A robotics laboratory that develops software for household help needs a home service robot with one arm. It drives through an ordinary flat, picks up things such as a drink bottle or a bowl, and carries them between tables and worktops. The laboratory and its partners take 5 a year. Each works in its own test flat, changes sensors often and does its own repairs with hand tools. Cost matters as for mid-priced laboratory equipment.

The robot works indoors, on dry hard floors, among people. Its cameras must look down on the hand's work from about the same height above it at every work level. Cameras in the room follow it by reflective balls of 14 mm.

It carries the laboratory's own equipment: an open laptop (360 × 258 × 30 mm without its lid), a closed vision computer (391 × 265 × 38 mm), two laser scanners (60 × 60 × 66 mm), and a depth camera (249 × 66 × 43 mm, two M4 threads 160 mm apart).

The maker is a small machine builder with its own machining, sheet-metal and assembly shop, and suppliers for castings, mouldings, printed parts, profiles, drives and electronics.

| Need | Target or limit |
|---|---|
| Payload | 0.5 kg |
| Width of objects | up to 75 mm |
| Height of grip, hand level | 500 to 1,000 mm |
| Reach of grip ahead of the base | 450 mm |
| Base, width × length | 600 × 700 mm at most |
| Height in any posture | 2,000 mm at most |
| Mass | 90 kg at most |
| Speed | 0.5 m/s |
| Floor | door strips of 10 mm; ramps of 5° with the arm stowed |
| Supply | 24 V battery, 1 h of work |
| Emergency stop | ramped stop, then every drive without supply within 1.5 s; the arm stays up; computers and sensors stay on; restart only after a reset |

---

**What the flat asks of the machine**

The load is light, but it is held far out. At 75 kg and full stretch the danger is tipping forward, not strength. The second hard point is the 500 mm between the lowest and the highest grip, with the cameras always at the same height above the work.

**Raise the shoulder and the head together**

A fixed shoulder at 750 mm could serve both levels with longer links. With the hand level, the wrist would have to stand 148 mm ahead of the shoulder and 250 mm above or below it, so the two links would need √(148² + 250²) = 291 mm. A fixed head would still see the work from distances that differ by 500 mm.

I choose one torso that rides on a column, with the arm below and the head on top. The depth camera then stays 482 mm above the shoulder axis when the head is level. The links shrink to 113 and 131 mm. Travel is 700 mm, which puts the shoulder axis between 442 and 1,142 mm.

**Three points on the floor, with the batteries at the rear**

Two driven wheels of 192 mm and one castor behind them always touch the floor. A fourth support ahead would resist tipping better, but on a door strip a rigid base would lift a drive wheel.

The price is a limit on braking. With the lift up and the load held out, I estimate the centre of mass 98 mm behind the axle and 640 mm high, so the castor lifts at 9.81 × 98 / 640 = 1.5 m/s². The two 6 kg batteries therefore stand at the very rear, 346 mm behind the axle. Over the axle they would shift the centre by 12 × 346 / 75 = 55 mm, and the castor would lift at 0.65 m/s². The driver ramps at 0.8 m/s², and its braking torque is limited to 4.5 N m a wheel, or 2 × 4.5 / 0.096 / 75 = 1.25 m/s².

A blocked wheel stops the robot harder than any brake. Even if all its motion went into lifting the centre of mass over the wheels, it must not get there. With the lift up and the load held out, that is a rise of √(98² + 640²) − 640 = 7.5 mm, which takes √(2 × 9.81 × 0.0075) = 0.38 m/s. With the lift down and the arm drawn in, I estimate the centre 114 mm behind the axle and 481 mm high: 13.3 mm and 0.51 m/s, less than the 0.60 m/s that the motors can do. Down a 5° ramp only 5.2 mm and 0.32 m/s remain. The controller therefore allows 0.5 m/s in this posture on a level floor, and 0.25 m/s on ramps, which are marked in its map. It takes them only in this posture, as with the lift up and the load held out the limit downhill would be 0.16 m/s. In every other posture it allows 0.25 m/s, on a level floor only.

Each wheel has a 100 W gear motor rated at 8 N m. Together they push with 167 N. A 5° ramp takes 64 N, acceleration 60 N and rolling about 15 N. Two 6203 bearings carry each wheel shaft and a jaw coupling joins it to the motor, so the gearbox carries no weight.

**A lift that cannot drop the arm**

Carriage, torso, arm, head and load weigh about 18 kg, or 177 N. On a belt and a 24-tooth pulley, 11.5 mm in radius, that is 2.0 N m for the brake to hold. On a ball screw with 5 mm lead, a small 0.32 N m brake holds 0.32 × 2π / 0.005 = 400 N. I take the 16 × 5 screw. One brake sits in the motor and a second on the screw itself, in case the 24:60 belt between them fails.

For the rated 400 N the motor gives about 0.14 N m of its 0.48. At 80 mm/s it turns at 2,400 rpm. Two 40 × 80 profiles carry the rails, with blocks 140 mm apart. Even if the 18 kg hung 0.4 m ahead, each block would see only 71 / 0.14 / 2 = 250 N.

**Arm joints built into their links**

From shoulder axis to grip is 113 + 131 + 270 = 514 mm. The load alone asks 2.5 N m there; with the arm's weight I estimate 13 N m, still to be tested. A bus servo rated at 3 N m cannot do that, nor can a size 14 strain wave set at 7.8 N m. Swing and shoulder get size 17 sets at 100:1 with a 0.25 N m frameless motor: 0.25 × 100 × 0.7 = 17.5 N m, rated at 17. The swing needs far less, but its crossed roller bearing must carry the arm's tilting moment.

Elbow and wrist pitch use size 14. The elbow needs about 7.3 of its 7.8 N m, the smallest margin in the arm. Wrist pitch needs about 3 of 5 N m. The 0.32 N m brake on each motor shaft equals 32 N m at the output, more than any of these joints has to hold.

The bore of each milled aluminium link is the joint's housing, which saves a second shell and keeps the links 100 mm wide. Cheeks carry the next link on both sides.

**Hand, wrist roll and head on bus servos**

These axes carry little, so they go without brakes. Roll has 2 N m. Tilt needs at most 1.71 × 9.81 × 0.093 = 1.6 N m of 3; pan only turns the head's inertia.

One servo drives both fingers through a 16-tooth pinion and two meshing 40-tooth gears, which gives 4.7 N m. At the fingertips that is 4.7 / 2 / 0.19 = 12 N a finger. Holding 0.5 kg at a friction of 0.5 takes 5 N. Opened by 16° each, the fingers leave 85 mm between the pads at their narrowest.

**Making five a year**

No piece can pay for a mould. Most flat plates and all sheet-metal parts are laser-cut, and bent where needed; links, foot, cheeks and thick brackets are milled from aluminium; most joint parts are turned. Hoods, torso covers, palm and fingers are printed in nylon powder, which allows bosses and hollow walls in one piece. The base shell is the exception: 2.5 mm ABS, vacuum-formed over one simple tool, with 3° of draft.

The chassis pan's cut edges are deburred before painting, as they would otherwise cut hands and leads.

**A stop that still leaves the robot seeing**

Two 12 V, 20 Ah batteries in series feed two rails. Computers and sensors hang on the first; every drive hangs behind a contactor. The red button first ramps the drives down, and from 0.5 m/s on a level floor the wheels stand after 0.63 s. After 1 s the contactor opens and six brakes close.

**Leads that move**

An energy chain of 55 mm radius takes supply and data up the column to a board in the torso, with a fuse for each branch. Along the arm, the bus lies in grooves round the barrels and crosses each pitch joint in a free length of 110 mm. The head's lead hangs in a loop behind the torso.

**Assembly and service**

Wheel drives, chassis, batteries and deck come first, then the shell. The column is built aside and set on two dowels. Each joint is built into its link or housing on the bench, and the arm is hung link by link. The fuses in the base are reached through a 110 mm hatch. For the batteries, the laptop holder, computer cradle and front scanner come off and the shell slides up the column, which is slow.

**Check against the brief**

- Payload 0.5 kg: to be tested; by estimate the elbow uses 7.3 of its 7.8 N m.
- Objects of 75 mm: met, 85 mm.
- Grip height: met, 442 to 1,142 mm.
- Reach: met, 546 mm ahead of the base.
- Camera height above the work: met, 482 mm over the shoulder axis at every level with the head level, as head and arm rise together.
- Base: met, 536 × 622 mm.
- Height: met, 1,796 mm over the markers with the lift up.
- Mass: met, 75 kg; my sum of the pieces may reach 80.
- Speed: not shown. 0.5 m/s on a level floor with the lift down and the arm drawn in is just under the tipping limit of 0.51 m/s, which rests on an estimate. The centre of mass has to be measured, and ballast put in the tail if it falls short. On ramps and in other postures the robot may only creep, at 0.25 m/s.
- Door strips: 30 mm of clearance, but climbing takes about 10 N m a wheel, above the rating and under the 20 N m peak. To be tested.
- Ramp of 5°, arm stowed: the drive suffices. The wheels have no brakes, so the robot will roll after a stop. Each needs a spring-applied brake that holds more than 68 × 0.096 / 2 = 3.3 N m, for the pull at 80 kg, without lifting the castor; to be tested. Room for it has still to be found, as the two motors stand back to back, 8 mm apart.
- Supply: 24 V, met. One hour allows about 480 × 0.6 = 290 W on average. At their ratings computers and sensors take 90 + 90 + 17 + 18 = 215 W and five brakes 25 W, which leaves 50 W for drives and losses. The average has to be worked out and tested; above 290 W larger batteries are needed.
- Stop: met on a level floor, 1 s, with a separate reset button. On a 5° ramp missed, as the wheels are then free and 64 N pulls the robot downhill, against about 15 N of rolling resistance. From rest it passes 0.32 m/s, above which a blocked wheel can tip it, within 0.32² × 75 / (2 × 49) = 0.08 m.
- The laboratory's equipment: met, each piece has its place.
- Balls of 14 mm: met on column, head and wrist; missed on the hand, which carries three of 9.5 mm. These must be 14 mm too, and the hand must then park further out, as its balls now clear the torso's side by less than 2 mm. With the elbow at 62° instead of 68° a finger would stand in the way of the panning head, so a parked posture that clears both has to be worked out.
- Among people: not shown. The lift can press down with 1,000 N from its drive and 177 N of weight, too much for a trapped hand. Contact forces have to be worked out to ISO 13482, and the drives' currents limited to suit.
- Sensor changes and repairs with hand tools: open. The tapping screws of the head hood and the hand hood, which cover cameras, wear their nylon bosses, which need threaded inserts. Joints have pressed bearings and glued motors, so they must be supplied as whole spares.
- Cost: not costed. Parts and shop hours must be priced before release.

Weak spots, accepted only where no change is named:

- After a stop the fingers can open and drop what they hold, the wrist roll is free, and the head sinks onto a rubber stop. A closing spring on the fingers must hold the load without the servo; its force has to be worked out. The roll needs a small spring-applied brake, or a bowl held by its rim can turn over.
- With the lift up and the arm out, the braking limit of 1.25 m/s² is close to the 1.5 m/s² at which the castor lifts. Until the lift is down and the arm drawn in, the robot may only creep, at 0.25 m/s, so that even a blocked wheel cannot tip it.
- The swing has no output encoder and must be homed at each start.
- The hand camera's lead hangs outside in a loop that reaches ahead of the base, and can catch on furniture. It must run along the arm to the torso, with slack only at the joints, and on to the computer with the head's USB lead, which has slack for the lift. Its room beside the bus has to be checked.
- Now and then a cheek may fit tightly on its dowels. One of its two holes for the link's dowels must become a slot that points at the other, as in the deck plate.

**Still free to roll, tip and let go**

The wheel brakes, the fingers' closing spring, the hand's balls of 14 mm and the hand camera's lead along the arm are not in the model that follows, nor are the roll's brake, the cheeks' slots and the inserts for both hoods. All seven hold up its release.

design.py (build123d, millimetres) builds the pieces and their assembly, and ends with product, the parts list, where each made piece names the folder of its shop programs. Its other words: bodies: what moves as one, the first standing still; joins: how the copies of a body hold; joints: a tree, each at 0 in the pose drawn; stops: copies that meet at the end of a range; couples: gears, screws, belts and cables; rolls: how it runs on the floor; cables: drawn only; order: each copy with the way it comes from, and how far; show: about six seconds of the product at work; along: threaded on before the wire is fixed; bends: pressed aside as the other moves; yearly: how many are made in a year; spec: the ratings, loads, sizes and flows of such a product; drives: what moves each axis; tools: tool points with their payload; unit: two parts of one bought reducer or screw. Part 1 of 7:

FILE: design.py
"""Home service robot: two-wheel base, lift column, torso with a five-axis arm and a pan-tilt head."""
import math
from functools import cache
from types import SimpleNamespace as Sizes

from build123d import *


# ---- Pose, in degrees from: arm ahead, upper arm hanging, links in line, head level
SWING, SHOULDER, ELBOW, PITCH, ROLL, TILT = -86, 90, 68, 22, 2, 34

# ---- Threads: pitch, tap drill, clearance hole, socket head, counterbore, key
THREAD = {m: Sizes(pitch=p, core=c, clear=h, head=k, recess=r, key=s) for m, p, c, h, k, r, s in [
    (2.5, 0.45, 2.05, 2.9, 4.5, 5, 2), (3, 0.5, 2.5, 3.4, 5.5, 6, 2.5), (4, 0.7, 3.3, 4.5, 7, 8, 3),
    (5, 0.8, 4.2, 5.5, 8.5, 10, 4), (6, 1, 5, 6.6, 10, 11, 5), (8, 1.25, 6.8, 9, 13, 15, 6)]}
SUNK_HEAD, DRILL_POINT = 2.24, 118  # head over thread diameter, ISO 10642; degrees
TAPPING_PILOT, TAPPING_CLEAR = 2.7, 4  # for tapping screws 3.5
SLIP = 0.04  # play on the diameter of a fit that slides or is glued
WALL, LEAD_IN = 2.5, 0.5  # of printed covers; at the mouths of seats

# ---- Swivel castor, as sold
CASTOR_D = 100  # wheel diameter
CASTOR_W = 32  # tread width
CASTOR_H = 128  # total height, floor to plate top
CASTOR_PL = 100  # plate length
CASTOR_PW = 85  # plate width
CASTOR_PT = 3  # plate thickness
CASTOR_HX = 80  # bolt holes apart, along the plate's length
CASTOR_HY = 60  # bolt holes apart, along its width
CASTOR_HOLE = 9  # bolt hole
CASTOR_OFF = 38  # axle behind the swivel axis
CASTOR_HUB = 44  # hub length, between the fork's legs
CASTOR_AXLE = 10  # axle bolt
CASTOR_T = 2.5  # fork sheet thickness
CASTOR_RACE = 64  # diameter of the swivel bearing
CASTOR_RH = 10  # height of the swivel bearing

# ---- Nylon P-clip, as sold
CLIP_D = 10  # diameter of the cable or bundle that it holds
CLIP_W = 10  # width of the band
CLIP_T = 1.2  # thickness of the band
CLIP_BEND = 1  # inner radius of the upper leg's bend
CLIP_HOLE = 4.4  # screw hole
CLIP_HX = 13.0  # from the cable's axis to the screw
CLIP_END = 18.0  # from the cable's axis to the legs' end

# ---- Hammer nut, as sold
HAMMER_THREAD = 4  # thread diameter
HAMMER_L = 19  # length of the hammer head, across the groove
HAMMER_W = 7.8  # width of the head, which passes the opening
HAMMER_B = 5  # thickness under the lips
HAMMER_BEVEL = 2.5  # bevel at the head's lower ends
HAMMER_RIB = 2.2  # height of the neck that stands in the opening

# ---- Strain wave set 17, as sold
CUP17_OD = 60  # circular spline outer diameter, h7
CUP17_W = 6.5  # circular spline width
CUP17_PCD = 54  # its bolt circle
CUP17_N = 12  # its screws, class 12.9; some makers drill 16 from size 17 up
CUP17_HOLE = 3.5  # its screw holes
CUP17_L = 32.5  # length over all
CUP17_PD = 43.18  # pitch diameter of the teeth
CUP17_BOSS = 27.2  # output boss diameter
CUP17_BORE = 11  # output boss bore, H7
CUP17_BPCD = 19  # output bolt circle
CUP17_BN = 6  # output screws
CUP17_BHOLE = 3.5  # output screw holes
CUP17_P = 4.6  # how far the input hub stands above the circular spline
CUP17_HUB = 18.8  # input hub diameter
CUP17_SHAFT = 8  # motor shaft bore, H7
CUP17_KEY = 0  # keyway width; 0: held by set screws alone
CUP17_KH = 0  # keyway depth in the hub
CUP17_SET = 3  # set screws in the hub, two at 90 degrees

# ---- Strain wave set 14, as sold
CUP14_OD = 50  # circular spline outer diameter, h7
CUP14_W = 6  # circular spline width
CUP14_PCD = 44  # its bolt circle
CUP14_N = 6  # its screws, class 12.9; some makers drill 16 from size 17 up
CUP14_HOLE = 3.5  # its screw holes
CUP14_L = 28.5  # length over all
CUP14_PD = 35.56  # pitch diameter of the teeth
CUP14_BOSS = 23  # output boss diameter
CUP14_BORE = 11  # output boss bore, H7
CUP14_BPCD = 17  # output bolt circle
CUP14_BN = 6  # output screws
CUP14_BHOLE = 3.5  # output screw holes
CUP14_P = 4.0  # how far the input hub stands above the circular spline
CUP14_HUB = 14.6  # input hub diameter
CUP14_SHAFT = 6  # motor shaft bore, H7
CUP14_KEY = 0  # keyway width; 0: held by set screws alone
CUP14_KH = 0  # keyway depth in the hub
CUP14_SET = 3  # set screws in the hub, two at 90 degrees

# ---- Loudspeaker, as sold
SPEAKER_D = 57  # outside diameter
SPEAKER_H = 17  # depth over all
SPEAKER_RIM = 3.5  # width of the gasket on the rim
SPEAKER_RIM_H = 1  # gasket thickness
SPEAKER_TRAY = 9  # basket depth, rim to floor
SPEAKER_FLOOR = 45  # diameter of the basket's floor
SPEAKER_CUP = 29  # magnet cup diameter
SPEAKER_VENT = 6  # vents in the floor

# ---- Base; x runs forward from the axle
WHEEL_D, WHEEL_W, TRACK, RIM_D = 192, 34, 422, 164
PAN_Z, PAN_T, PAN_BEND = CASTOR_H, 4, 4
PAN_RIM = 102  # a skirt, 30 clear of the floor for door sills
PAN_FRONT, PAN_REAR, PAN_HALF, PAN_CORNER = 124, -385, 250, 30
TAIL_END, TAIL_ROOT, TAIL_TIP, TAIL_RELIEF, TAIL_RIM = -484, 105, 55, 48, 30
WHEEL_ARCH = Sizes(half=98, y=189, r=8)  # open to the side, so that a wheel comes off its shaft
DECK_Z, SHELL_T, SHELL_H, SHELL_DRAFT = 320, 2.5, 186, 3
SHELL_FRONT, SHELL_REAR, SHELL_HALF, SHELL_CORNER, SHELL_EDGE = 128, -396, 258, 70, 16
DECK_SEAM = Sizes(inset=20, width=2, depth=0.6)  # round the deck, inside its rounded edge
DECK_T, DECK_INSET = 6, 17
POST_D, POST_X, POST_Y = 20, (70, -90, -235), 100
POST_L = DECK_Z - SHELL_T - DECK_T - PAN_Z - PAN_T
DECK_WINDOWS = [(-161, 0, 222, 124), (-150, 135, 150, 50), (-150, -135, 150, 40), (40, 55, 80, 30), (40, -55, 80, 30)]  # x, y, length, width
SHELL_SCREWS = [(48, 171), (48, -171), (2, 0), (-250, 222), (-250, -222)]
LEAD_HOLE = (-266, -112, 20)  # x, y, diameter: the laptop's leads go down here
COMPUTER_LEADS = (-205, 135)
PLUG_AT, PLUG = (-115, -182), (16, 8, 16)  # XT60 outlet
SCANNER_X, TAIL_SCANNER_X, SCANNER_W, SCANNER_BASE, SCANNER_BAND, SCANNER_H, SCANNER_HOLES = 81.5, -440, 60, 34, 8, 66, 50
CASTOR_X = -285
BATTERY, BATTERY_Y, POLE = (77, 181, 167), 128.5, 14  # 12 V 20 Ah block, upright at the very rear, where it balances torso and arm
BATTERY_X = PAN_REAR + BATTERY[0] / 2
STRAP_T, STRAP_W, STRAP_Y, STRAP_DROP, STRAP_LIP, CLEAT_W, CLEAT_RUNS = 2, 40, 175, 23, 24, 30, (16, 30)
CLEAT_AT = [(90, -13), (-90, 16), (180, 48)]  # inner, outer and front: the way to the battery, and how far off the side's middle
HATCH = Sizes(d=110, drop=96, lip=4)  # in the shell's front, to the fuses
BOX_FLANGE, BOX_EAR = 3, 12  # mounting ears of the bought boxes
BOXES = {"wheel driver": ((-100, 41), (100, 76, 32), -1), "lift driver": ((-100, -40), (100, 70, 30), -1), "converter": ((-185, 146), (220, 74, 42), -1),
         "contactor": ((-192, 0), (72, 40, 56), 1), "fuse": ((-115, 0), (68, 36, 28), 1), "servo converter": ((80, -150), (64, 42, 20), 1),
         "bus adapter": ((80, 150), (64, 42, 20), 1), "stop relay": ((-170, -160), (120, 45, 70), 1)}  # place, size, under or on the pan
PAN_CABLE_HOLES, PAN_CABLE_D = [(-175, -33), (-38, 78), (-38, -78), (-352, 0)], 20
GROMMET_LIP = 1.5
PANEL_DROP, PANEL = 40, {"Isolator": (186, 22), "Charge socket": (-200, 16), "Reset button": (-168, 16)}  # y and thread, in the rear rim
PANEL_NUTS = {22: (25, 3, 3.4), 16: (19, 2.5, 2.2)}  # across flats, height, grams
POWER_BOARD, POWER_HOLES, POWER_X, BOARD_T, STANDOFF_L = (84, 140), (74, 130), 10, 1.6, 8
POWER_PORTS = {"battery": (-34, 48), "contactor": (-34, 24), "converter": (-34, 0), "coil": (-34, -24), "servos": (-34, -48), "wheels": (34, 48), "lift": (34, 24), "arm": (34, 0), "stop": (34, -24)}  # terminals

# ---- Wheel drive; z runs outward along the axle from the robot's middle
GEARMOTOR = Sizes(d=56, back=4, face=112, gearbox=48, boss=32, pcd=44, shaft=12, tip=134)
MOUNT_W, MOUNT_UP, MOUNT_BOLTS, MOUNT_T = 70, PAN_Z - WHEEL_D / 2, 54, 12
WHEEL_BEARING, BLOCK_Z, BLOCK_LIP, BLOCK_THROAT, RETAINER_T, RETAINER_HOLES = (17, 40, 12), 159, 4, 34, 3, 38  # 6203
BLOCK_T = BLOCK_LIP + 2 * WHEEL_BEARING[2]
COUPLING, STUB_D, COLLAR_D, HUB_END = Sizes(d=30, length=42, hub=16, z=118, screws=(129, 152)), 14, 23, 220  # a jaw coupling takes up the offset between gear motor and wheel shaft
KEY = Sizes(width=5, length=20, depth=3, z=204)  # DIN 6885, as are the two in the coupling
MOTOR_KEY, STUB_KEY = Sizes(width=4, length=16, depth=2.5, z=125), Sizes(width=5, length=14, depth=3, z=152)
TIE, TIE_DROP, TIE_SCREWS = (40, 8), 3, 20  # the bar that joins both drives to one axle

# ---- Computers
HOLDER_T, HOLDER_HALF, HOLDER_FRONT, HOLDER_H, HOLDER_LEAN = 2, 172, -298, 312, 17
HOLDER_RUNS = (27, 274, 34, 16)  # top, slope, ledge, lip
HOLDER_FOOT, HOLDER_FOOT_X, HOLDER_SCREWS = 22, (-376, -304), (-364, -316)
LAPTOP_W, LAPTOP_BASE, LAPTOP_LID, LAPTOP_OPEN = 360, (258, 30), (272, 9), 9
COMPUTER, COMPUTER_AT, COMPUTER_PORT = (265, 38, 391), (-82, 180), 200
CRADLE, CRADLE_X, CRADLE_FLOOR, CRADLE_SCREWS, CRADLE_PAD = (150, 60, 60), -115, 7, 200, (18, 36, 1)  # the walls stand behind the column
CRADLE_RIM, CRADLE_PLAY = (4, 16), 0.3  # round the computer's whole foot: thickness, height
LAPTOP_PAD = (26, 330, 1)  # rubber on the ledge

# ---- Column; origin on the ball screw's axis, on the deck plate
COLUMN_X, COLUMN_FRONT, COLUMN_REAR, COLUMN_HALF, FRONT_R, REAR_R = -150, 102, -138, 70, 10, 50
COVER_T, COVER_H, COVER_SLOT, COVER_SEAM, COVER_SCREW_END, COVER_SCREW_Y = 1.5, 1016, 30, 1, 6, (40, 10)
BRUSH = Sizes(gap=8.5, width=24, t=1.5)  # a pair keeps fingers out of the slot
FOOT_FRONT, FOOT_REAR, FOOT_HALF, FOOT_R, PLINTH_H, FOOT_H = 122, -144, 90, 56, 42, 54
FOOT_SCREWS = [(87, 80), (-20, 80), (-94, 79)]
FOOT_DOWEL, FOOT_DOWEL_AT = (6, 16), (35, 80)
DOWEL_FLOAT = 1  # each way: the right dowel stands in a slot of the deck plate, which points at the left one
BELT_ROOM = Sizes(rear=-132, front=108, half=70, rear_r=44, front_r=12, deep=36)
FOOT_CABLE = (-78, 47, 28)  # x, y, diameter
TOP_T, CAP_H, CAP_EDGE, CAP_POSTS = 12, 44, 5, [(81, 52), (81, -52), (-58, 52), (-58, -52)]
CAP_SKIRT, CAP_LEAN = 5, 42
CAP_MARKERS = [(80, -50), (-76, -48), (-76, 48)]
COVER_TOP = PLINTH_H + COVER_H
TOP_Z = COVER_TOP - TOP_T
BLUE_PANEL, BLUE_PANEL_AT = (160, 972, 1), (-8, 567)
CLOTH_T, CLOTH_START, CLOTH_WRAP = 0.6, -19, 75
CLOTH_ROWS = [(0, 1019, 1021), (57, 944, 1086), (66, 949, 1096), (96, 968, 1082), (137, 994, 1062)]  # along the cloth, lower edge, upper edge
STOP_X, STOP_HOLE, STOP_WINDOW = 33, 22.3, (24, 42)
UPRIGHT, UPRIGHT_X, RAIL_Y, SLOT = (80, 40), 12, 44, Sizes(mouth=8.2, lip=4, wide=20, straight=7, floor=10, deep=12)  # slot 8 profile
UPRIGHT_L = TOP_Z - FOOT_H
RAIL = Sizes(length=920, width=20, height=17.5, waist=14.6, pitch=60, count=16, sink=8.5, z=550)
SLIDER = Sizes(width=44, length=77.5, steel=50.5, top=30, gap=4.6, holes=(36, 32), apart=140)
NUT_BAR = (12, 5)
RAIL_X = UPRIGHT_X + UPRIGHT[0] / 2
BALL_SCREW = Sizes(d=16, lead=5, shoulder=65, end=1048, journal=12, journal_end=32, drive=10, drive_end=9)
BALL_NUT = Sizes(d=28, length=50, flange=48, flange_t=10, flats=40, pcd=38)
SUPPORT = Sizes(square=44, flange=10, spigot=36, spigot_l=17, holes=31, ring=20, ring_l=26)  # FK12
TOP_BEARING = (10, 26, 8)  # 6000; its outer ring floats in the top plate
LIFT_MOTOR = Sizes(square=57, flange=6, body=54, length=150, pilot=38, holes=47.1, shaft=8, shaft_l=32, sunk=11, travel=(-2, 6))  # NEMA 23
BELT_PITCH, BELT_W, BELT_CENTRES, PULLEY_Z = 3, 9, 85.3, 10  # HTD 3M, 300 long
PULLEYS = [Sizes(teeth=24, bore=8, hub=16, flange=26, screw=(4, 4), grams=14.3), Sizes(teeth=60, bore=10, hub=33, flange=61, screw=(5, 10), grams=98.6)]  # on the motor, on the ball screw
PULLEY_HUB, PULLEY_FLANGE, PULLEY_FACE, PULLEY_LAND, FLAT = 7.5, 1.2, 10.3, 0.38, 0.5
BUFFER_X, BUFFER_Y, BUFFER, BUFFER_STUD = 87, 25, 20, 18
SWITCH_L, SWITCH_OUT, SWITCH_NUT, SWITCH_MAGNET = 36, 10, 4, (6, 3)  # set by its nuts to trip 3 before the buffers
CLIP_AT, CLIP_LEGS = (19, -3), 2 * CLIP_T + 0.2  # the trunk's P-clip on the nut bracket
DRAG = Sizes(r=55, width=20, height=15, wall=2, x=-46, end=28, screws=14)  # energy chain, 16 x 10 inside, and its end pieces
ANCHOR = Sizes(t=2, height=40, z=(496, -58), start=(34, -16), reach=(104, 57), clip=95, screws=20)  # the angles that carry its fixed and its riding end
HOOK, HOOK_Z, HOOK_TURN = Sizes(width=10, height=34, t=3, out=16, tip=14), 247, 40  # for the laptop's lead, on the rear corner
LIFT_Z, LIFT_DOWN, LIFT_UP = 580, 380, 320
CARRIAGE = (132, 2 * (LIFT_Z - LIFT_DOWN - FOOT_H - BUFFER), 10)  # width, height, thickness
CARRIAGE_X = RAIL_X + SLIDER.top
NUT_ARM = Sizes(rear=-32, width=40, low=-108, height=40, screws=(22, 20), window=(40, 24))
BRACKET = Sizes(width=80, height=95, length=70, neck=24, neck_l=13, room=(48, 75, 45), bolts=64, screws=(64, 72), cable=16)

# ---- Torso; origin on the swing axis, at the swing joint's output face
TORSO_AT = (170, 0, 921)
TORSO_REAR, LEG_FRONT, LEG_LOW, TORSO_LOW, NOSE_X, NOSE_R, TORSO_CORNER = -165, -101, -96, 106, 33, 85, 55
NOSE_Z, TORSO_HALF, SIDE_T = TORSO_LOW + NOSE_R, 65, 5
BACK_T, BACK_Z = 10, (-86, 200)
BACK_X = COLUMN_X + CARRIAGE_X + CARRIAGE[2] + BRACKET.length - TORSO_AT[0]
BRACKET_Z = DECK_Z - SHELL_T + LIFT_Z - TORSO_AT[2]
SHELF_T, ARM_SHELF_Z, ARM_SHELF_FRONT, NECK_SHELF_Z, NECK_SHELF_FRONT = 8, 108, 60, 201, 75
BACK_SCREWS_Z, ARM_SHELF_SCREWS, NECK_SHELF_SCREWS = (-70, 40, 160), (-120, -45, 45), (-120, 40)
SHELF_CABLE, NECK_CABLE, BACK_BOARD_Z = (-72, 0, 24), (-134, 30, 22), 160
TORSO_BOARD, TORSO_BOARD_HOLES, TORSO_BOARD_Z, HEAD_CLIP = (104, 56), (92, 44), 66, (43, 176)
TORSO_PORTS = {"24 V": (24, -19), "data": (0, -21), "12 V": (-24, -19), "swing": (33, 19), "shoulder": (17, 19), "elbow": (1, 19), "pan": (-15, 20), "tilt": (-30, 20), "head": (-42, 11), "camera": (-42, -11)}  # sockets
SIDE_WINDOWS = [(-114, -16, 126, 192), (-4, 76, 126, 178), (-141, -113, -62, 56)]  # rear, front, low, high: under the covers
SHELF_WINDOWS = (-112, -52, 30, 52)  # rear, front, from y, to y: one on each side of both shelves
TRUNK_X = -120
BAND_ARC, BAND_BOSSES, BAND_BOSS_R = (-56, 65), (-42, 50), 78
TRIM, COVER_WALL, COVER_EDGE, INLAY = 3.5, 3, 3, 1.2
CROWN = [(-100, 7), (0, 12), (80, 18), (150, 20), (220, 16), (280, 8)]  # height, bulge of the blue cover
DISC_X, DISC_D, DISC_RISE, STRIP_AT, STRIP = 30, 140, 2.5, (-129, 146), (20, 198)
STRIP_RIB = (4, 6)  # under the strip
PRESS_ROOM = (14, 30)  # the cover is open behind the lower ends of strip and disc, which tip out when pressed there
SCOOP_AT, SCOOP, SCOOP_TURN = (-63, 159), (60, 9), -74
DISC_SCREWS, STRIP_SCREWS, COVER_SEAT, COVER_WELL, TRIM_MAGNET = [(-32, NOSE_Z), (32, NOSE_Z)], [(0, 70), (0, 225)], 5, 8, (5, 3)  # disc and strip hold by magnets on the screws that they hide
TORSO_COVER_SCREWS = [(at + x, z) for at, points in ((STRIP_AT[0], STRIP_SCREWS), (DISC_X, DISC_SCREWS)) for x, z in points]
SWING_D, SWING_FLANGE, SWING_PCD, SWING_SLOT, KEY_WAY = 68, (92, 6), 80, (11, 72), 8  # slot for the leads: width, floor
HOME_R, HOME_SWITCH, HOME_BOSS = 44, (6, 20), (11, 14)  # the swing's datum, at the parked end of its range
HOOD_FRONT, HOOD_HALF, HOOD_SEAM, HOOD_STEP, HOOD_REAR, HOOD_REAR_HALF, HOOD_BOSSES = 37.5, 51, (-5.5, -4), -37, -97, 45, (28, 43)

# ---- Arm; in each link x runs outward, y to its back, z along the joint from the output side
LINK_W, CHEEK_GAP, CHEEK_T, SWING_DROP = 100, 1, 8, 99
LINKS = {"shoulder": Sizes(length=SWING_DROP, r=35, start=CHEEK_GAP + CHEEK_T), "upper arm": Sizes(length=113, r=29, start=45, cheek=72, screws=(52, 65)),
         "forearm": Sizes(length=131, r=29, start=38, cheek=94, screws=(47, 84)), "wrist": Sizes(length=112, r=24.5, start=35, cheek=66, screws=(44, 57))}
CHEEK_SCREW_Y, FLANGE_SCREWS, SEAM_Y, SEAM_W, SEAM_DEPTH = 12, (86, 40), -4, 2, 1
LINK_WALL, BAY_SIDE, BAY_R, LID_T, LID_MARGIN, LID_PLAY, LID_SCREW_IN = 3.5, 12, 9, 2, 2, 0.2, 7
WINDOW_Z, WINDOW_W, BUS_SLOT, LINK_CABLE_D, LID_LAP = 77, 22, (8, 10, 6), 14, 8  # slot: width, end from the axis, depth
BUS_GROOVE = Sizes(width=5, depth=2, start=-14, cutter=40, end={"shoulder": 0, "upper arm": -25, "forearm": -25})  # the bus is bonded in it, round the barrel up to that angle
BUS_LOOP, BUS_IN_Z, TIE_MOUNT = 110, 40, (13, 3.5)  # from there it runs free for that length, and enters the next link
LEAD_WAY = Sizes(width=8, out=5, r=3.2, plug=2)  # up the motor's bore, so that a motor slides in with its leads on
CHEEK_DOWEL_IN, CHEEK_DOWEL_DEPTH = 7, 4.5  # from the link's faces; in the link
JOINT_BOARD, JOINT_BOARD_HOLES, CLINCH_L = (68, 30), 58, 6
JOINT_PORTS = {"bus in": (-25.8, 9), "bus out": (-25.8, -9), "motor": (21, 0), "brake": (28.6, -10.4), "motor encoder": (-12.6, -11.3), "output encoder": (-2, -11.3)}  # sockets

# ---- Joints: size 17 for swing and shoulder, size 14 for elbow and wrist pitch
RING_T, ROLLER_W, WEB_T, HUB_FLANGE, HUB_PILOT, CUP_WASHER = 5, 8, 2, 7.5, 2, 2
ROTOR_BEARING, IDLER_BEARING = (10, 19, 5), (25, 32, 4)  # 6800 and 6705
RING_PINCH, SCREW_TURN, DOWEL_D = 0.1, 15, 4  # the clamp ring stands off its floor, and so shuts the bearing's split ring
END_PLATE, BRAKE, BRAKE_PCD, CAP_T, MAGNET = 3.5, (39, 12, 6), 32, 3, (6, 2.5)
MOTOR_ENCODER, OUTPUT_ENCODER, SHIELD_T = (16, 3), (18, 3), 1.5  # both lie on a soft steel disc, which keeps each from the other's magnet
CAN_SLOT, CAP_SLOT, CAP_NOTCH = (4, 6.5), (6, 1), (4, 9.3)  # for the leads: width and depth; width and depth in the floor; width, and how far from the axis
CUP_DOWEL, CUP_DOWEL_DEPTH, IDLER_FLOAT = (3, 6), 4, 0.6
CUP_DOWEL_PLAY, DOWEL_PLAY = 0.05, 0.03  # of the holes that dowels slide into: in the hubs, for the flexsplines' dowels; in cheeks and flange
SHAFT_END, IDLER_Z = LINK_W - CAP_T - MAGNET[1] - 1.3, LINK_W + CHEEK_GAP


def joint_sizes(**given):
    j = Sizes(**given)
    j.boss_z = RING_T + ROLLER_W + HUB_FLANGE
    j.seat = j.boss_z + j.length - j.spline_w - j.hub_out  # the circular spline's seat
    j.can_z = j.seat + j.spline_w
    j.bearing_z = j.can_z + 6.5
    j.stack_z = j.bearing_z + ROTOR_BEARING[2] + 1 + j.winding
    j.plate_z = j.stack_z + j.stack + j.winding + 2.2
    j.brake_z = j.plate_z + END_PLATE
    j.room = round(j.teeth_d) + 2
    j.can_pcd = j.od - 4.6
    return j


LARGE = joint_sizes(size=17, od=CUP17_OD, spline_w=CUP17_W, pcd=CUP17_PCD, screws=CUP17_N, length=CUP17_L, teeth_d=CUP17_PD, boss=CUP17_BOSS, boss_pcd=CUP17_BPCD, hub=CUP17_HUB, hub_out=CUP17_P, shaft=CUP17_SHAFT,
                    roller=(25, 41), out_pcd=16, stator=50, stack=8, air_gap=35, rotor=26, winding=4, slots=18, torque=24, motor=0.25)
SMALL = joint_sizes(size=14, od=CUP14_OD, spline_w=CUP14_W, pcd=CUP14_PCD, screws=CUP14_N, length=CUP14_L, teeth_d=CUP14_PD, boss=CUP14_BOSS, boss_pcd=CUP14_BPCD, hub=CUP14_HUB, hub_out=CUP14_P, shaft=CUP14_SHAFT,
                    roller=(20, 36), out_pcd=12, stator=40, stack=12, air_gap=25.5, rotor=17, winding=3.6, slots=12, torque=7.8, motor=0.145)
CUP_BORE, RATIO = CUP17_BORE, 100
JOINT_OF = {"shoulder": LARGE, "upper arm": SMALL, "forearm": SMALL}

# ---- Servos and the turntable that wrist roll and head pan share
HAND_SERVO = Sizes(length=46.5, width=28.5, depth=34, nose=11.25, holes=((-23, -31), 10))
NECK_SERVO = Sizes(length=58.5, width=33.5, depth=44, nose=13.75, holes=((-24, -40), 12))
HORN_D, HORN_T, HORN_PCD, HORN_PILOT = 21, 4, 15, 4
TURN_BEARING, TURN_FLANGE, TURN_LIP, TURN_BOSS, TURN_SEAT = (25, 37, 7), 3, 2, (28, 4), 30.4  # 6805
TURN_CROSS, TURN_WASHER = (21, 4, 3), (2.7, 6, 0.5)  # the crossed slots that carry the torque: length, width, depth; ISO 7089
TURN_SLEEVE = (2.7, 4.5, 9)  # steel: it takes the screws' pull through the nylon
TURN_H = HORN_T + TURN_FLANGE + 2 * TURN_BEARING[2] + TURN_LIP
WRIST_ROOM, WRIST_FLOOR, WRIST_CABLE_D, NOSE_SCREWS = (80, 42, 9), 3.5, 12, (90, 34)
NOSE_POCKETS, NOSE_POCKET_DEPTH = [(22, 41, 21), (-47, -36, 12)], 20  # from, to, half width

# ---- Hand; x from the wrist pitch axis, y to its back, z the way that the fingers open
PALM = Sizes(start=114, end=197, half=44, low=-29, high=21, pad=10, post=(185, 16, 37), rib=13, boss=13, play=0.25)
PIVOT_X, PIVOT_Z, AXLE_D, FINGER_IN, FINGER_OUT, FINGER_OPEN = 147, 20, 6, 30, 35, 16
FINGER_ROWS = [(-22, 47, 35), (20, 41, 35), (70, 33, 35), (105, 20, 33), (142, 2, 25), (170, -9, 17), (190, -13, 11)]  # along, outer edge, half thickness
FINGER_HEEL, FINGER_ROOT, PAD_FROM, PAD_TO, FINGER_BAND = (-19, 50), 24, (75, 7), (156, -18.4), (95, 9, 3)
FINGER_WALL, FINGER_HOLLOW = 2.4, (70, 172)  # open to the palm up to the first, solid from the second
PAD, TIP_PAD = (79, 54, 36, 3), (33, 34, 19, 1.5)  # length, widths, thickness
GEAR_MODULE, GEAR_TEETH, GEAR_W, GEAR_BACKLASH, GEAR_SCREWS = 1, 40, 8, 0.1, 13
PINION_TEETH, PINION_TURN, SPLINE_D = 16, 33.75, 6  # on the grip servo, so far round the driven gear
HAND_HOOD = Sizes(start=146, end=236, halves=(58, 34), height=21, lens=12, screws=(190, 9), port=204)
HAND_MARKERS, HAND_BALL = [(166, -32), (166, 32), (215, 0)], (9.5, 8)  # small balls with a flat foot: diameter, height
HAND_CAMERA = (16, 28, 14)
BALL_D, PEG_D, MARKER_FOOT_H, MARKER_STALK_H = 14, 4, 10, 38  # reflective markers
FORK_FOOT, FORK_KNOT, FORK_BALLS = (98, 28), (62, 28), [(50, 40, 9), (50, 40, -9), (64, 47, 0)]

# ---- Neck and head; the head's x runs along its view, from the tilt axis
NECK_X, NECK_BASE, NECK_SCREWS, PAN_SERVO_Z, TILT_Z = 25, (-54, 33, 40), ((-46, 25), 31), 249, 301
PAN_FLOOR, ARM_IN, ARM_T, ARM_R, TILT_BEARING = 10, 28, 8, 22, (6, 13, 5)  # 686
TILT_RANGE, TILT_STOP = (-20, 60), Sizes(past=3, along=37, root=12, lug=(8, 12), buffer=(10, 6))  # two rubber stops catch the idler arm when the servo is off
HEAD_LOW, HEAD_PLATE_T, ARM_SCREWS = 58, 3, 26
BAR = Sizes(rear=-136, front=32, half=152, high=126, r=14)
DOME = Sizes(x=-62, half=70, high=196, r=48, base=24, visor=40, face=14, blend=7)
HEAD_BOSSES = [(x, y) for x in (-112, -52) for y in (-132, 132)]
DEPTH_CAMERA, DEPTH_CAMERA_X, DEPTH_SCREWS, DEPTH_WINDOW = (66, 249, 43), -8, 160, (236, 36)
COLOUR_CAMERA, LENS = (42, 29, 29), (28, 30)
STAND_T, STAND_W, STAND_RUNS, STAND_X = 2, 40, (22, 70, 44), -88
SPEAKER_RING, SPEAKER_AT, MICROPHONE, MICROPHONE_AT, HEAD_CABLE = 1, (-88, 75), (10, 14), (36, 150), (-112, -45, 16)
SOUND_MODULE, SOUND_AT = (24, 36, 8), (-112, 4)
HEAD_CLOTH_X, HEAD_CLOTH_L, HEAD_CLOTH_WRAP = (-45, 9), 53, 62
TREE_X, TREE_BALLS = -52, [(-80, 0, 12), (-40, 12, 16), (-24, -30, 16)]
BROW_MARKER = (-36, 158)


# ---- Places and holes
LOW, HIGH = (Align.CENTER, Align.CENTER, Align.MIN), (Align.CENTER, Align.CENTER, Align.MAX)
UP, DOWN, AHEAD, BACK, LEFT, RIGHT = (0, 0, 1), (0, 0, -1), (1, 0, 0), (-1, 0, 0), (0, 1, 0), (0, -1, 0)
SIDES = (1, -1)


def frame(origin, z, x=None):
    return Plane(origin, x_dir=x, z_dir=z).location


def facing(way, points):
    return [frame(p, way) for p in points]


def polar(r, angle):
    return r * math.cos(math.radians(angle)), r * math.sin(math.radians(angle))


def ring_of(pcd, count, z, way=UP, start=0):
    return facing(way, [(*polar(pcd / 2, start + 360 * k / count), z) for k in range(count)])


def grid_of(dx, dy, z, way=UP, x=0, y=0):
    return facing(way, [(x + i * dx / 2, y + k * dy / 2, z) for i in SIDES for k in SIDES])


def within(outer, places):
    return [outer * p for p in places]


def at_each(frames, places):
    return [f * p for f in frames for p in places]


def lifted(places, by):
    return [p * Pos(0, 0, by) for p in places]


def flipped(places, by=0):
    """The same axes, met from the other side."""
    return [p * Pos(0, 0, -by) * Rot(180, 0, 0) for p in places]


def plain(d, depth, places, blind=False):
    return Sizes(kind="plain", d=d, depth=depth, places=places, blind=blind)


def clear(m, depth, places):
    return plain(THREAD[m].clear, depth, places)


def reamed(d, depth, places, blind=False):
    return Sizes(kind="reamed", d=d, depth=depth, places=places, blind=blind)


def tapped(m, depth, places, blind=False):
    return Sizes(kind="tapped", d=m, depth=depth, places=places, blind=blind, drilled=depth + 2 * THREAD[m].pitch)


def sunk(m, depth, places):
    return Sizes(kind="sunk", d=THREAD[m].clear, depth=depth, places=places, blind=False, mouth=SUNK_HEAD * m)


def recessed(m, depth, places, sink):
    return Sizes(kind="recessed", d=THREAD[m].clear, depth=depth, places=places, blind=False, mouth=THREAD[m].recess, sink=sink)


def insert_holes(m, length, places):
    """For heat-set inserts, with room behind them for the screws' tips."""
    return plain(m + 1, length, places), plain(m + 0.4, length + 6, places)


def drill(*groups):
    """Cuts groups of holes into the part that is being built; each place looks out of its hole."""
    for g in groups:
        with Locations(*g.places):
            Cylinder(g.d / 2, g.depth, align=HIGH, mode=Mode.SUBTRACT)
            if g.kind == "tapped" and g.blind:
                Cylinder(THREAD[g.d].core / 2, g.drilled, align=HIGH, mode=Mode.SUBTRACT)
            if g.kind == "plain" and g.blind:
                with Locations((0, 0, -g.depth)):
                    Cone(0, g.d / 2, g.d / 2 / math.tan(math.radians(DRILL_POINT / 2)), align=HIGH, mode=Mode.SUBTRACT)
            if g.kind == "sunk":
                Cone(g.d / 2, g.mouth / 2, (g.mouth - g.d) / 2, align=HIGH, mode=Mode.SUBTRACT)
            if g.kind == "recessed":
                Cylinder(g.mouth / 2, g.sink, align=HIGH, mode=Mode.SUBTRACT)


def tap_bought(m, depth, places):
    drill(plain(m, depth, places))


def disc(d, z0, z1, x=0, y=0, mode=Mode.ADD):
    with Locations((x, y, z0)):
        Cylinder(d / 2, z1 - z0, align=LOW, mode=mode)


def block(xs, ys, zs, mode=Mode.ADD):
    with Locations((sum(xs) / 2, sum(ys) / 2, sum(zs) / 2)):
        Box(abs(xs[1] - xs[0]), abs(ys[1] - ys[0]), abs(zs[1] - zs[0]), mode=mode)


def rod(a, b, d):
    with Locations(frame(a, Vector(b) - Vector(a))):
        Cylinder(d / 2, (Vector(b) - Vector(a)).length, align=LOW)


@cache
def outline(*corners):
    """A polygon of (x, y) or (x, y, corner radius)."""
    with BuildSketch() as sketch:
        Polygon(*[c[:2] for c in corners], align=None)
        for x, y, r in (c for c in corners if len(c) > 2 and c[2]):
            fillet(sketch.vertices().sort_by_distance((x, y, 0))[0], r)
    face = sketch.face()
    return face if face.normal_at().Z > 0 else -face


def oblong(rear, front, half, rear_r, front_r=None, y=0):
    front_r = rear_r if front_r is None else front_r
    return outline((rear, y - half, rear_r), (front, y - half, front_r), (front, y + half, front_r), (rear, y + half, rear_r))


@cache
def slot(x0, x1, width, y=0):
    """Round at both ends, with their centres at x0 and x1."""
    with BuildSketch() as sketch:
        with Locations(((x0 + x1) / 2, y)):
            SlotCenterToCenter(abs(x1 - x0), width)
    return sketch.face()


@cache
def tongue(r, end, corner=0):
    """Round about the origin, and square at x = end."""
    with BuildSketch() as sketch:
        Circle(r)
        with Locations((end / 2, 0)):
            Rectangle(abs(end), 2 * r)
        if corner:
            fillet(sketch.vertices().group_by(Axis.X)[0 if end < 0 else -1], corner)
    return sketch.face()


def prism(face, z0, z1, mode=Mode.ADD, at=Location()):
    extrude(at * Pos(0, 0, z0) * face, amount=z1 - z0, dir=Plane(at).z_dir, mode=mode)


def turned(start, outside, inside=(), edge=0.3):
    """A turned shape along z from start: steps of (diameter, up to z), outside and inside; its corners are broken by edge."""
    def side(steps):
        return [p for (d, z), (_, last) in zip(steps, [(0, start), *steps]) for p in ((d / 2, last), (d / 2, z))]
    corners = side(outside) + side(inside or [(0, outside[-1][1])])[::-1]
    points = []
    for a, b, c in zip([corners[-1], *corners], corners, corners[1:] + corners[:1]):
        before, after = Vector(a) - Vector(b), Vector(c) - Vector(b)
        size = min(edge, 0.45 * before.length, 0.45 * after.length)
        convex = after.cross(before).Z > 0 and b[0] > 0 and size > 0.1
        points += [tuple(Vector(b) + v.normalized() * size)[:2] for v in (before, after)] if convex else [b]
    return Sizes(start=start, end=outside[-1][1], outside=outside, inside=inside, points=points)


def turn(shape):
    revolve(Plane.XZ * Face(Wire.make_polygon(shape.points)), Axis.Z)


def make_turned(shape, *holes):
    with BuildPart() as part:
        turn(shape)
        drill(*holes)
    return part.part


def make_plate(face, t, *holes):
    with BuildPart() as part:
        prism(face, 0, t)
        drill(*holes)
    return part.part


def strip(t, runs, bends):
    """A bent strip from the origin along x: straight runs with (angle, inner radius) between them; a positive angle folds up."""
    frames, low, high, here = [], [], [], Location()
    for run, bend in zip(runs, [*bends, None]):
        frames.append(here)
        marks = [[here, here * Pos(run, 0, 0)]]
        if bend:
            angle, r = bend
            centre = Pos(0, 0, r + t if angle > 0 else -r)
            marks.append([marks[0][1] * centre * Rot(0, -angle * f, 0) * centre.inverse() for f in (0, 0.5, 1)])
        for mark in marks:
            for edges, z in ((low, 0), (high, t)):
                points = [(m * Pos(0, 0, z)).position for m in mark]
                edges.append(Edge.make_line(*points) if len(points) == 2 else Edge.make_three_point_arc(*points))
        here = marks[-1][-1]
    ends = [Edge.make_line(m.position, (m * Pos(0, 0, t)).position) for m in (frames[0], here)]
    return Sizes(t=t, runs=runs, bends=bends, frames=frames, section=Face(Wire([*low, *high, *ends])))


def make_strip(shape, width, holes=()):
    """Holes: run, along it, across, diameter."""
    with BuildPart() as part:
        extrude(shape.section, amount=width / 2, dir=LEFT, both=True)
        drill(*[plain(d, shape.t, [shape.frames[k] * Pos(x, y, shape.t)]) for k, x, y, d in holes])
    return part.part


def strip_screws(shape, holes, face):
    """Where the screws bear: on the strip's upper (1) or lower (0) face."""
    places = [shape.frames[k] * Pos(x, y, shape.t) for k, x, y, _ in holes]
    return places if face else flipped(places, shape.t)


def make_cloth(shape, rows):
    """Cloth laid along a strip, between the edges that the rows give."""
    def place(s):
        for here, run, bend in zip(shape.frames, shape.runs, [*shape.bends, None]):
            if s <= run or not bend:
                return here * Pos(s, 0, 0)
            angle, r = bend
            arc, centre = math.radians(abs(angle)) * (r + shape.t / 2), Pos(0, 0, r + shape.t if angle > 0 else -r)
            if s <= run + arc:
                return here * Pos(run, 0, 0) * centre * Rot(0, -angle * (s - run) / arc, 0) * centre.inverse()
            s -= run + arc
    fine = [[u + (v - u) * k / 4 for u, v in zip(a, b)] for a, b in zip(rows, rows[1:]) for k in range(4)] + [rows[-1]]
    with BuildPart() as part:
        extrude(shape.section, amount=max(abs(v) for row in rows for v in row[1:]) + 1, dir=LEFT, both=True)
        add(Solid.make_loft([place(s) * Wire.make_polygon([(0, y0, -4), (0, y1, -4), (0, y1, 4), (0, y0, 4)]) for s, y0, y1 in fine], ruled=True), mode=Mode.INTERSECT)
    return part.part


# ---- Standard parts
@cache
def make_fastener(name):
    standard, size = name.split()
    d, length = map(float, size.lstrip("M").split("x"))
    if standard == "ISO2338":
        return make_ring(0, d, length, 0.1 * d)
    key = THREAD[d].key if d in THREAD else 2
    head = {"ISO4762": lambda k: [(0, d), (0.9 * k, d), (k, 0.9 * d), (k, 0), (d / 2, 0)], "ISO7380": lambda k: [(0, 0.55 * d), (0.4 * d, 0.55 * d), (0.86 * d, 0.22 * d), (0.95 * d, 0.08 * d), (0.95 * d, 0), (d / 2, 0)],
            "ISO10642": lambda k: [(0, 0), (SUNK_HEAD * d / 2, 0), (d / 2, (1 - SUNK_HEAD) * d / 2)], "ISO4026": lambda k: [(0, 0), (d / 2, 0)],
            "TAPPING": lambda k: [(0, 0.82 * d), (0.64 * d, 0.82 * d), (0.94 * d, 0.45 * d), (0.94 * d, 0), (d / 2, 0)]}[standard](THREAD[d].head / 2 if d in THREAD else 0)
    tip = [(d / 2, 0.8 * d - length), (0.1 * d, -length)] if standard == "TAPPING" else [(d / 2, 0.12 * d - length), (0.38 * d, -length)]
    with BuildPart() as screw:
        turn(Sizes(points=[*head, *tip, (0, -length)]))
        with BuildSketch(Plane.XY.offset(head[0][1])):
            RegularPolygon((key if standard == "ISO4762" else 0.6 * key) / 2, 6, major_radius=False)
        extrude(amount=-0.45 * d, mode=Mode.SUBTRACT)
    return screw.part


@cache
def make_nut(d, flats, height, collar=0):
    with BuildPart() as nut:
        with BuildSketch():
            RegularPolygon(flats / 2, 6, major_radius=False)
        extrude(amount=height)
        disc(flats - 1, 0, height + collar)
        disc(d, 0, height + collar, mode=Mode.SUBTRACT)
    return nut.part


@cache
def make_ring(bore, outside, height, edge=0):
    return make_turned(turned(0, [(outside, height)], [(bore, height)] if bore else (), edge))


def make_insert(m, length):
    return make_turned(turned(-length, [(m + 1, 0)], [(m, 0)], 0))


def make_bearing_ring(size, outer):
    bore, outside, width = size
    split = bore + 0.32 * (outside - bore)
    return make_ring(split + 0.6, outside, width, 0.3) if outer else make_ring(bore, split, width, 0.3)


def make_grommet(hole, sheet):
    lip = hole + 2 * GROMMET_LIP
    return make_turned(turned(-GROMMET_LIP, [(lip, 0), (hole, sheet), (lip, sheet + GROMMET_LIP)], [(hole - 2 * GROMMET_LIP, sheet + GROMMET_LIP)], 0.5))


@cache
def make_standoff():
    with BuildPart() as post:
        with BuildSketch():
            RegularPolygon(2.75, 6, major_radius=False)
        extrude(amount=STANDOFF_L)
        disc(3, -6, 0)
        tap_bought(3, 6, [Pos(0, 0, STANDOFF_L)])
    return post.part


# ---- Units as sold
def make_castor_plate():
    with BuildPart() as plate:
        with Locations((0, 0, -CASTOR_PT / 2)):
            Box(CASTOR_PL, CASTOR_PW, CASTOR_PT)
        fillet(plate.edges().filter_by(Axis.Z), 2.5 * CASTOR_PT)
        with GridLocations(CASTOR_HX, CASTOR_HY, 2, 2):
            Hole(CASTOR_HOLE / 2)
        with Locations((0, 0, -CASTOR_PT)):  # upper ball race
            Cone(0.36 * CASTOR_RACE, 0.46 * CASTOR_RACE, 0.45 * CASTOR_RH, rotation=(180, 0, 0), align=(Align.CENTER, Align.CENTER, Align.MIN))
        floor = CASTOR_PT + CASTOR_RH + CASTOR_T
        with Locations((0, 0, -floor / 2 - 0.2)):  # king pin, riveted under the fork
            Cylinder(CASTOR_AXLE / 2 + 1, floor + 0.4 - CASTOR_PT)
        with Locations((0, 0, -floor - 0.2)):
            Cone(0.8 * CASTOR_AXLE + 1, 0.6 * CASTOR_AXLE, 0.3 * CASTOR_AXLE, rotation=(180, 0, 0), align=(Align.CENTER, Align.CENTER, Align.MIN))
        Cylinder(0.8 * CASTOR_AXLE, CASTOR_PT, mode=Mode.SUBTRACT)  # the pin's head lies sunk in the plate
    return plate.part


def make_castor_fork():
    top, axle = -CASTOR_PT - CASTOR_RH, CASTOR_D / 2 - CASTOR_H
    with BuildPart() as fork:
        with BuildSketch(Plane.YZ):  # bent sheet: a crown and two legs
            with Locations((0, top - CASTOR_H)):
                RectangleRounded(CASTOR_HUB + 2 * CASTOR_T, 2 * CASTOR_H, 2.5 * CASTOR_T)
                RectangleRounded(CASTOR_HUB, 2 * CASTOR_H - 2 * CASTOR_T, 1.5 * CASTOR_T, mode=Mode.SUBTRACT)
        extrude(amount=2 * CASTOR_D, both=True)
        with BuildSketch(Plane.XZ):  # outline from the side
            with Locations((-CASTOR_OFF, axle)):
                Circle(1.3 * CASTOR_AXLE)
            with Locations((0, top - CASTOR_RH / 2)):
                Rectangle(CASTOR_RACE, CASTOR_RH)
            make_hull()
        extrude(amount=CASTOR_D, both=True, mode=Mode.INTERSECT)
        with Locations((0, 0, top)):  # lower ball race
            Cone(CASTOR_RACE / 2, 0.46 * CASTOR_RACE, 0.5 * CASTOR_RH, align=(Align.CENTER, Align.CENTER, Align.MIN))
        with Locations((0, 0, top)):
            Cylinder(CASTOR_AXLE / 2 + 1.1, 3 * CASTOR_RH, mode=Mode.SUBTRACT)
        with Locations(Location((-CASTOR_OFF, 0, axle), (90, 0, 0))):
            Cylinder(CASTOR_AXLE / 2, CASTOR_HUB + 2 * CASTOR_T + 1.6 * CASTOR_AXLE)
        for side in (-1, 1):  # bolt head and nut
            with BuildSketch(Plane((-CASTOR_OFF, side * (CASTOR_HUB / 2 + CASTOR_T), axle), (1, 0, 0), (0, side, 0))):
                RegularPolygon(0.8 * CASTOR_AXLE, 6, major_radius=False)
            extrude(amount=0.65 * CASTOR_AXLE)
    return fork.part

def make_castor_wheel():
    with BuildPart() as wheel:
        with Locations(Location((-CASTOR_OFF, 0, CASTOR_D / 2 - CASTOR_H), (90, 0, 0))):
            Cylinder(CASTOR_D / 2, CASTOR_W)
        fillet(wheel.edges().filter_by(GeomType.CIRCLE), 0.16 * CASTOR_W)
        for side in (-1, 1):
            with Locations(Location((-CASTOR_OFF, side * CASTOR_W / 2, CASTOR_D / 2 - CASTOR_H), (90, 0, 0))):
                Cylinder(0.38 * CASTOR_D, 0.06 * CASTOR_W, mode=Mode.SUBTRACT)  # the rim lies in from the tread
                Cylinder(0.33 * CASTOR_D, 0.6 * CASTOR_W, mode=Mode.SUBTRACT)
        with Locations(Location((-CASTOR_OFF, 0, CASTOR_D / 2 - CASTOR_H), (90, 0, 0))):
            Cylinder(0.9 * CASTOR_AXLE + 2, CASTOR_HUB - 0.4)
            Cylinder(CASTOR_AXLE / 2 + 0.1, 2 * CASTOR_HUB, mode=Mode.SUBTRACT)
    return wheel.part


def make_clip_band():
    r, b = CLIP_D / 2 + CLIP_T / 2, CLIP_BEND + CLIP_T / 2  # to the middle of the band: the loop, the upper leg's bend
    zl, zu = r + CLIP_T / 2, 1.5 * CLIP_T + 0.2
    fall = math.asin((zl - zu - b) / (r + b))
    xb = (r + b) * math.cos(fall)
    deg = math.degrees(fall)
    with BuildPart() as band:
        with BuildLine(Plane.XZ) as path:
            Line((CLIP_END, CLIP_T / 2), (0, CLIP_T / 2))
            CenterArc((0, zl), r, -90, -270 - deg)
            CenterArc((xb, zu + b), b, 180 - deg, 90 + deg)
            Line((xb, zu), (CLIP_END, zu))
        with BuildSketch(Plane(origin=(CLIP_END, 0, CLIP_T / 2), x_dir=(0, 1, 0), z_dir=(-1, 0, 0))):
            Rectangle(CLIP_W, CLIP_T)
        sweep(path=path.line)
        with Locations((CLIP_HX, 0)):
            Cylinder(CLIP_HOLE / 2, 10, mode=Mode.SUBTRACT)
        fillet(band.edges().filter_by(Axis.Z).group_by(Axis.X)[-1], 0.4 * CLIP_W)  # the legs' rounded ends
    return band.part


def make_hammer_nut():
    with BuildPart() as nut:
        with BuildSketch(Plane.YZ):
            with BuildLine():
                Polyline((-HAMMER_L / 2, 0), (-HAMMER_L / 2, HAMMER_BEVEL - HAMMER_B), (HAMMER_BEVEL - HAMMER_L / 2, -HAMMER_B), (HAMMER_L / 2 - HAMMER_BEVEL, -HAMMER_B), (HAMMER_L / 2, HAMMER_BEVEL - HAMMER_B), (HAMMER_L / 2, 0), close=True)
            make_face()
        extrude(amount=HAMMER_W / 2, both=True)
        with BuildSketch() as plan:
            Rectangle(HAMMER_W, HAMMER_L)
            fillet([v for v in plan.vertices() if v.X * v.Y > 0], HAMMER_W * 0.45)  # two corners are round, so that it can turn one way
        extrude(amount=-HAMMER_B, mode=Mode.INTERSECT)
        with BuildSketch() as neck:
            Rectangle(HAMMER_W, HAMMER_W)
            fillet([v for v in neck.vertices() if v.X * v.Y > 0], HAMMER_W * 0.45)  # the neck's other corners stop it at a quarter turn
        extrude(amount=HAMMER_RIB)
        Cylinder(HAMMER_THREAD / 2, 4 * HAMMER_B, mode=Mode.SUBTRACT)
    return nut.part


def make_cup17_circular_spline():
    with BuildPart() as ring:
        Cylinder(CUP17_OD / 2, CUP17_W, align=(Align.CENTER, Align.CENTER, Align.MIN))
        chamfer(ring.edges().filter_by(GeomType.CIRCLE), 0.01 * CUP17_OD)
        Hole(0.501 * CUP17_PD)  # the fine teeth (0.2 to 1 mm high) are drawn as smooth faces
        with PolarLocations(CUP17_PCD / 2, CUP17_N):
            Hole(CUP17_HOLE / 2)
    return ring.part


def make_cup17_flexspline():
    r, t = 0.4965 * CUP17_PD, 0.012 * CUP17_PD  # outside radius and wall of the cup
    low, b = CUP17_P + CUP17_W - CUP17_L, CUP17_BOSS / 2
    with BuildPart() as cup:
        with BuildSketch(Plane.XZ):
            with BuildLine():
                Polyline((0, low), (b, low), (b, low + t / 2), (r - 4 * t, low + t / 2), (r - t / 2, low + 4 * t), (r - t / 2, -t), (r, 0), (r, CUP17_W),
                         (r - 1.5 * t, CUP17_W), (r - 1.5 * t, -t), (r - 1.5 * t, low + 4.5 * t), (r - 4.5 * t, low + 1.5 * t), (b, low + 1.5 * t), (b, low + 7 * t), (0, low + 7 * t), close=True)
            make_face()
        revolve(axis=Axis.Z)
        Hole(CUP17_BORE / 2)
        with PolarLocations(CUP17_BPCD / 2, CUP17_BN):
            Hole(CUP17_BHOLE / 2)
        with PolarLocations(CUP17_BPCD / 2, 3, 30):  # pin holes, H7
            Hole(CUP_DOWEL[0] / 2)
    return cup.part


def make_cup17_wave_generator():
    ball, mid = 0.07 * CUP17_PD, 0.41 * CUP17_PD  # balls of the thin bearing and their circle; its ellipse (a few tenths) isn't drawn
    up = (Align.CENTER, Align.CENTER, Align.MAX)
    with BuildPart() as plug:
        with Locations((0, 0, CUP17_W - 0.3)):
            Cylinder(0.475 * CUP17_PD, CUP17_W - 0.3, align=up)
        with BuildSketch(Plane.XY.offset(CUP17_W)):  # gap between the races, where the balls show
            Circle(mid + 0.4 * ball)
            Circle(mid - 0.4 * ball, mode=Mode.SUBTRACT)
        extrude(amount=-CUP17_W / 2, mode=Mode.SUBTRACT)
        with Locations((0, 0, CUP17_W / 2)):
            with PolarLocations(mid, 23):
                Sphere(ball / 2)
        with Locations((0, 0, CUP17_W + CUP17_P)):
            Cylinder(CUP17_HUB / 2, CUP17_W + CUP17_P, align=up)
            Hole(CUP17_SHAFT / 2)
            if CUP17_KEY:
                with Locations((0, CUP17_SHAFT / 4 + CUP17_KH / 2, 0)):
                    Box(CUP17_KEY, CUP17_SHAFT / 2 + CUP17_KH, 3 * (CUP17_W + CUP17_P), mode=Mode.SUBTRACT)
        with Locations(Location((0, -CUP17_HUB / 4, CUP17_W + CUP17_P / 2), (90, 0, 0)), Location((CUP17_HUB / 4, 0, CUP17_W + CUP17_P / 2), (0, 90, 0))):
            Cylinder(CUP17_SET / 2, CUP17_HUB / 2, mode=Mode.SUBTRACT)
    return plug.part


def make_cup14_circular_spline():
    with BuildPart() as ring:
        Cylinder(CUP14_OD / 2, CUP14_W, align=(Align.CENTER, Align.CENTER, Align.MIN))
        chamfer(ring.edges().filter_by(GeomType.CIRCLE), 0.01 * CUP14_OD)
        Hole(0.501 * CUP14_PD)  # the fine teeth (0.2 to 1 mm high) are drawn as smooth faces
        with PolarLocations(CUP14_PCD / 2, CUP14_N):
            Hole(CUP14_HOLE / 2)
    return ring.part


def make_cup14_flexspline():
    r, t = 0.4965 * CUP14_PD, 0.012 * CUP14_PD  # outside radius and wall of the cup
    low, b = CUP14_P + CUP14_W - CUP14_L, CUP14_BOSS / 2
    with BuildPart() as cup:
        with BuildSketch(Plane.XZ):
            with BuildLine():
                Polyline((0, low), (b, low), (b, low + t / 2), (r - 4 * t, low + t / 2), (r - t / 2, low + 4 * t), (r - t / 2, -t), (r, 0), (r, CUP14_W),
                         (r - 1.5 * t, CUP14_W), (r - 1.5 * t, -t), (r - 1.5 * t, low + 4.5 * t), (r - 4.5 * t, low + 1.5 * t), (b, low + 1.5 * t), (b, low + 7 * t), (0, low + 7 * t), close=True)
            make_face()
        revolve(axis=Axis.Z)
        Hole(CUP14_BORE / 2)
        with PolarLocations(CUP14_BPCD / 2, CUP14_BN):
            Hole(CUP14_BHOLE / 2)
        with PolarLocations(CUP14_BPCD / 2, 3, 30):  # pin holes, H7
            Hole(CUP_DOWEL[0] / 2)
    return cup.part


def make_cup14_wave_generator():
    ball, mid = 0.07 * CUP14_PD, 0.41 * CUP14_PD  # balls of the thin bearing and their circle; its ellipse (a few tenths) isn't drawn
    up = (Align.CENTER, Align.CENTER, Align.MAX)
    with BuildPart() as plug:
        with Locations((0, 0, CUP14_W - 0.3)):
            Cylinder(0.475 * CUP14_PD, CUP14_W - 0.3, align=up)
        with BuildSketch(Plane.XY.offset(CUP14_W)):  # gap between the races, where the balls show
            Circle(mid + 0.4 * ball)
            Circle(mid - 0.4 * ball, mode=Mode.SUBTRACT)
        extrude(amount=-CUP14_W / 2, mode=Mode.SUBTRACT)
        with Locations((0, 0, CUP14_W / 2)):
            with PolarLocations(mid, 23):
                Sphere(ball / 2)
        with Locations((0, 0, CUP14_W + CUP14_P)):
            Cylinder(CUP14_HUB / 2, CUP14_W + CUP14_P, align=up)
            Hole(CUP14_SHAFT / 2)
            if CUP14_KEY:
                with Locations((0, CUP14_SHAFT / 4 + CUP14_KH / 2, 0)):
                    Box(CUP14_KEY, CUP14_SHAFT / 2 + CUP14_KH, 3 * (CUP14_W + CUP14_P), mode=Mode.SUBTRACT)
        with Locations(Location((0, -CUP14_HUB / 4, CUP14_W + CUP14_P / 2), (90, 0, 0)), Location((CUP14_HUB / 4, 0, CUP14_W + CUP14_P / 2), (0, 90, 0))):
            Cylinder(CUP14_SET / 2, CUP14_HUB / 2, mode=Mode.SUBTRACT)
    return plug.part
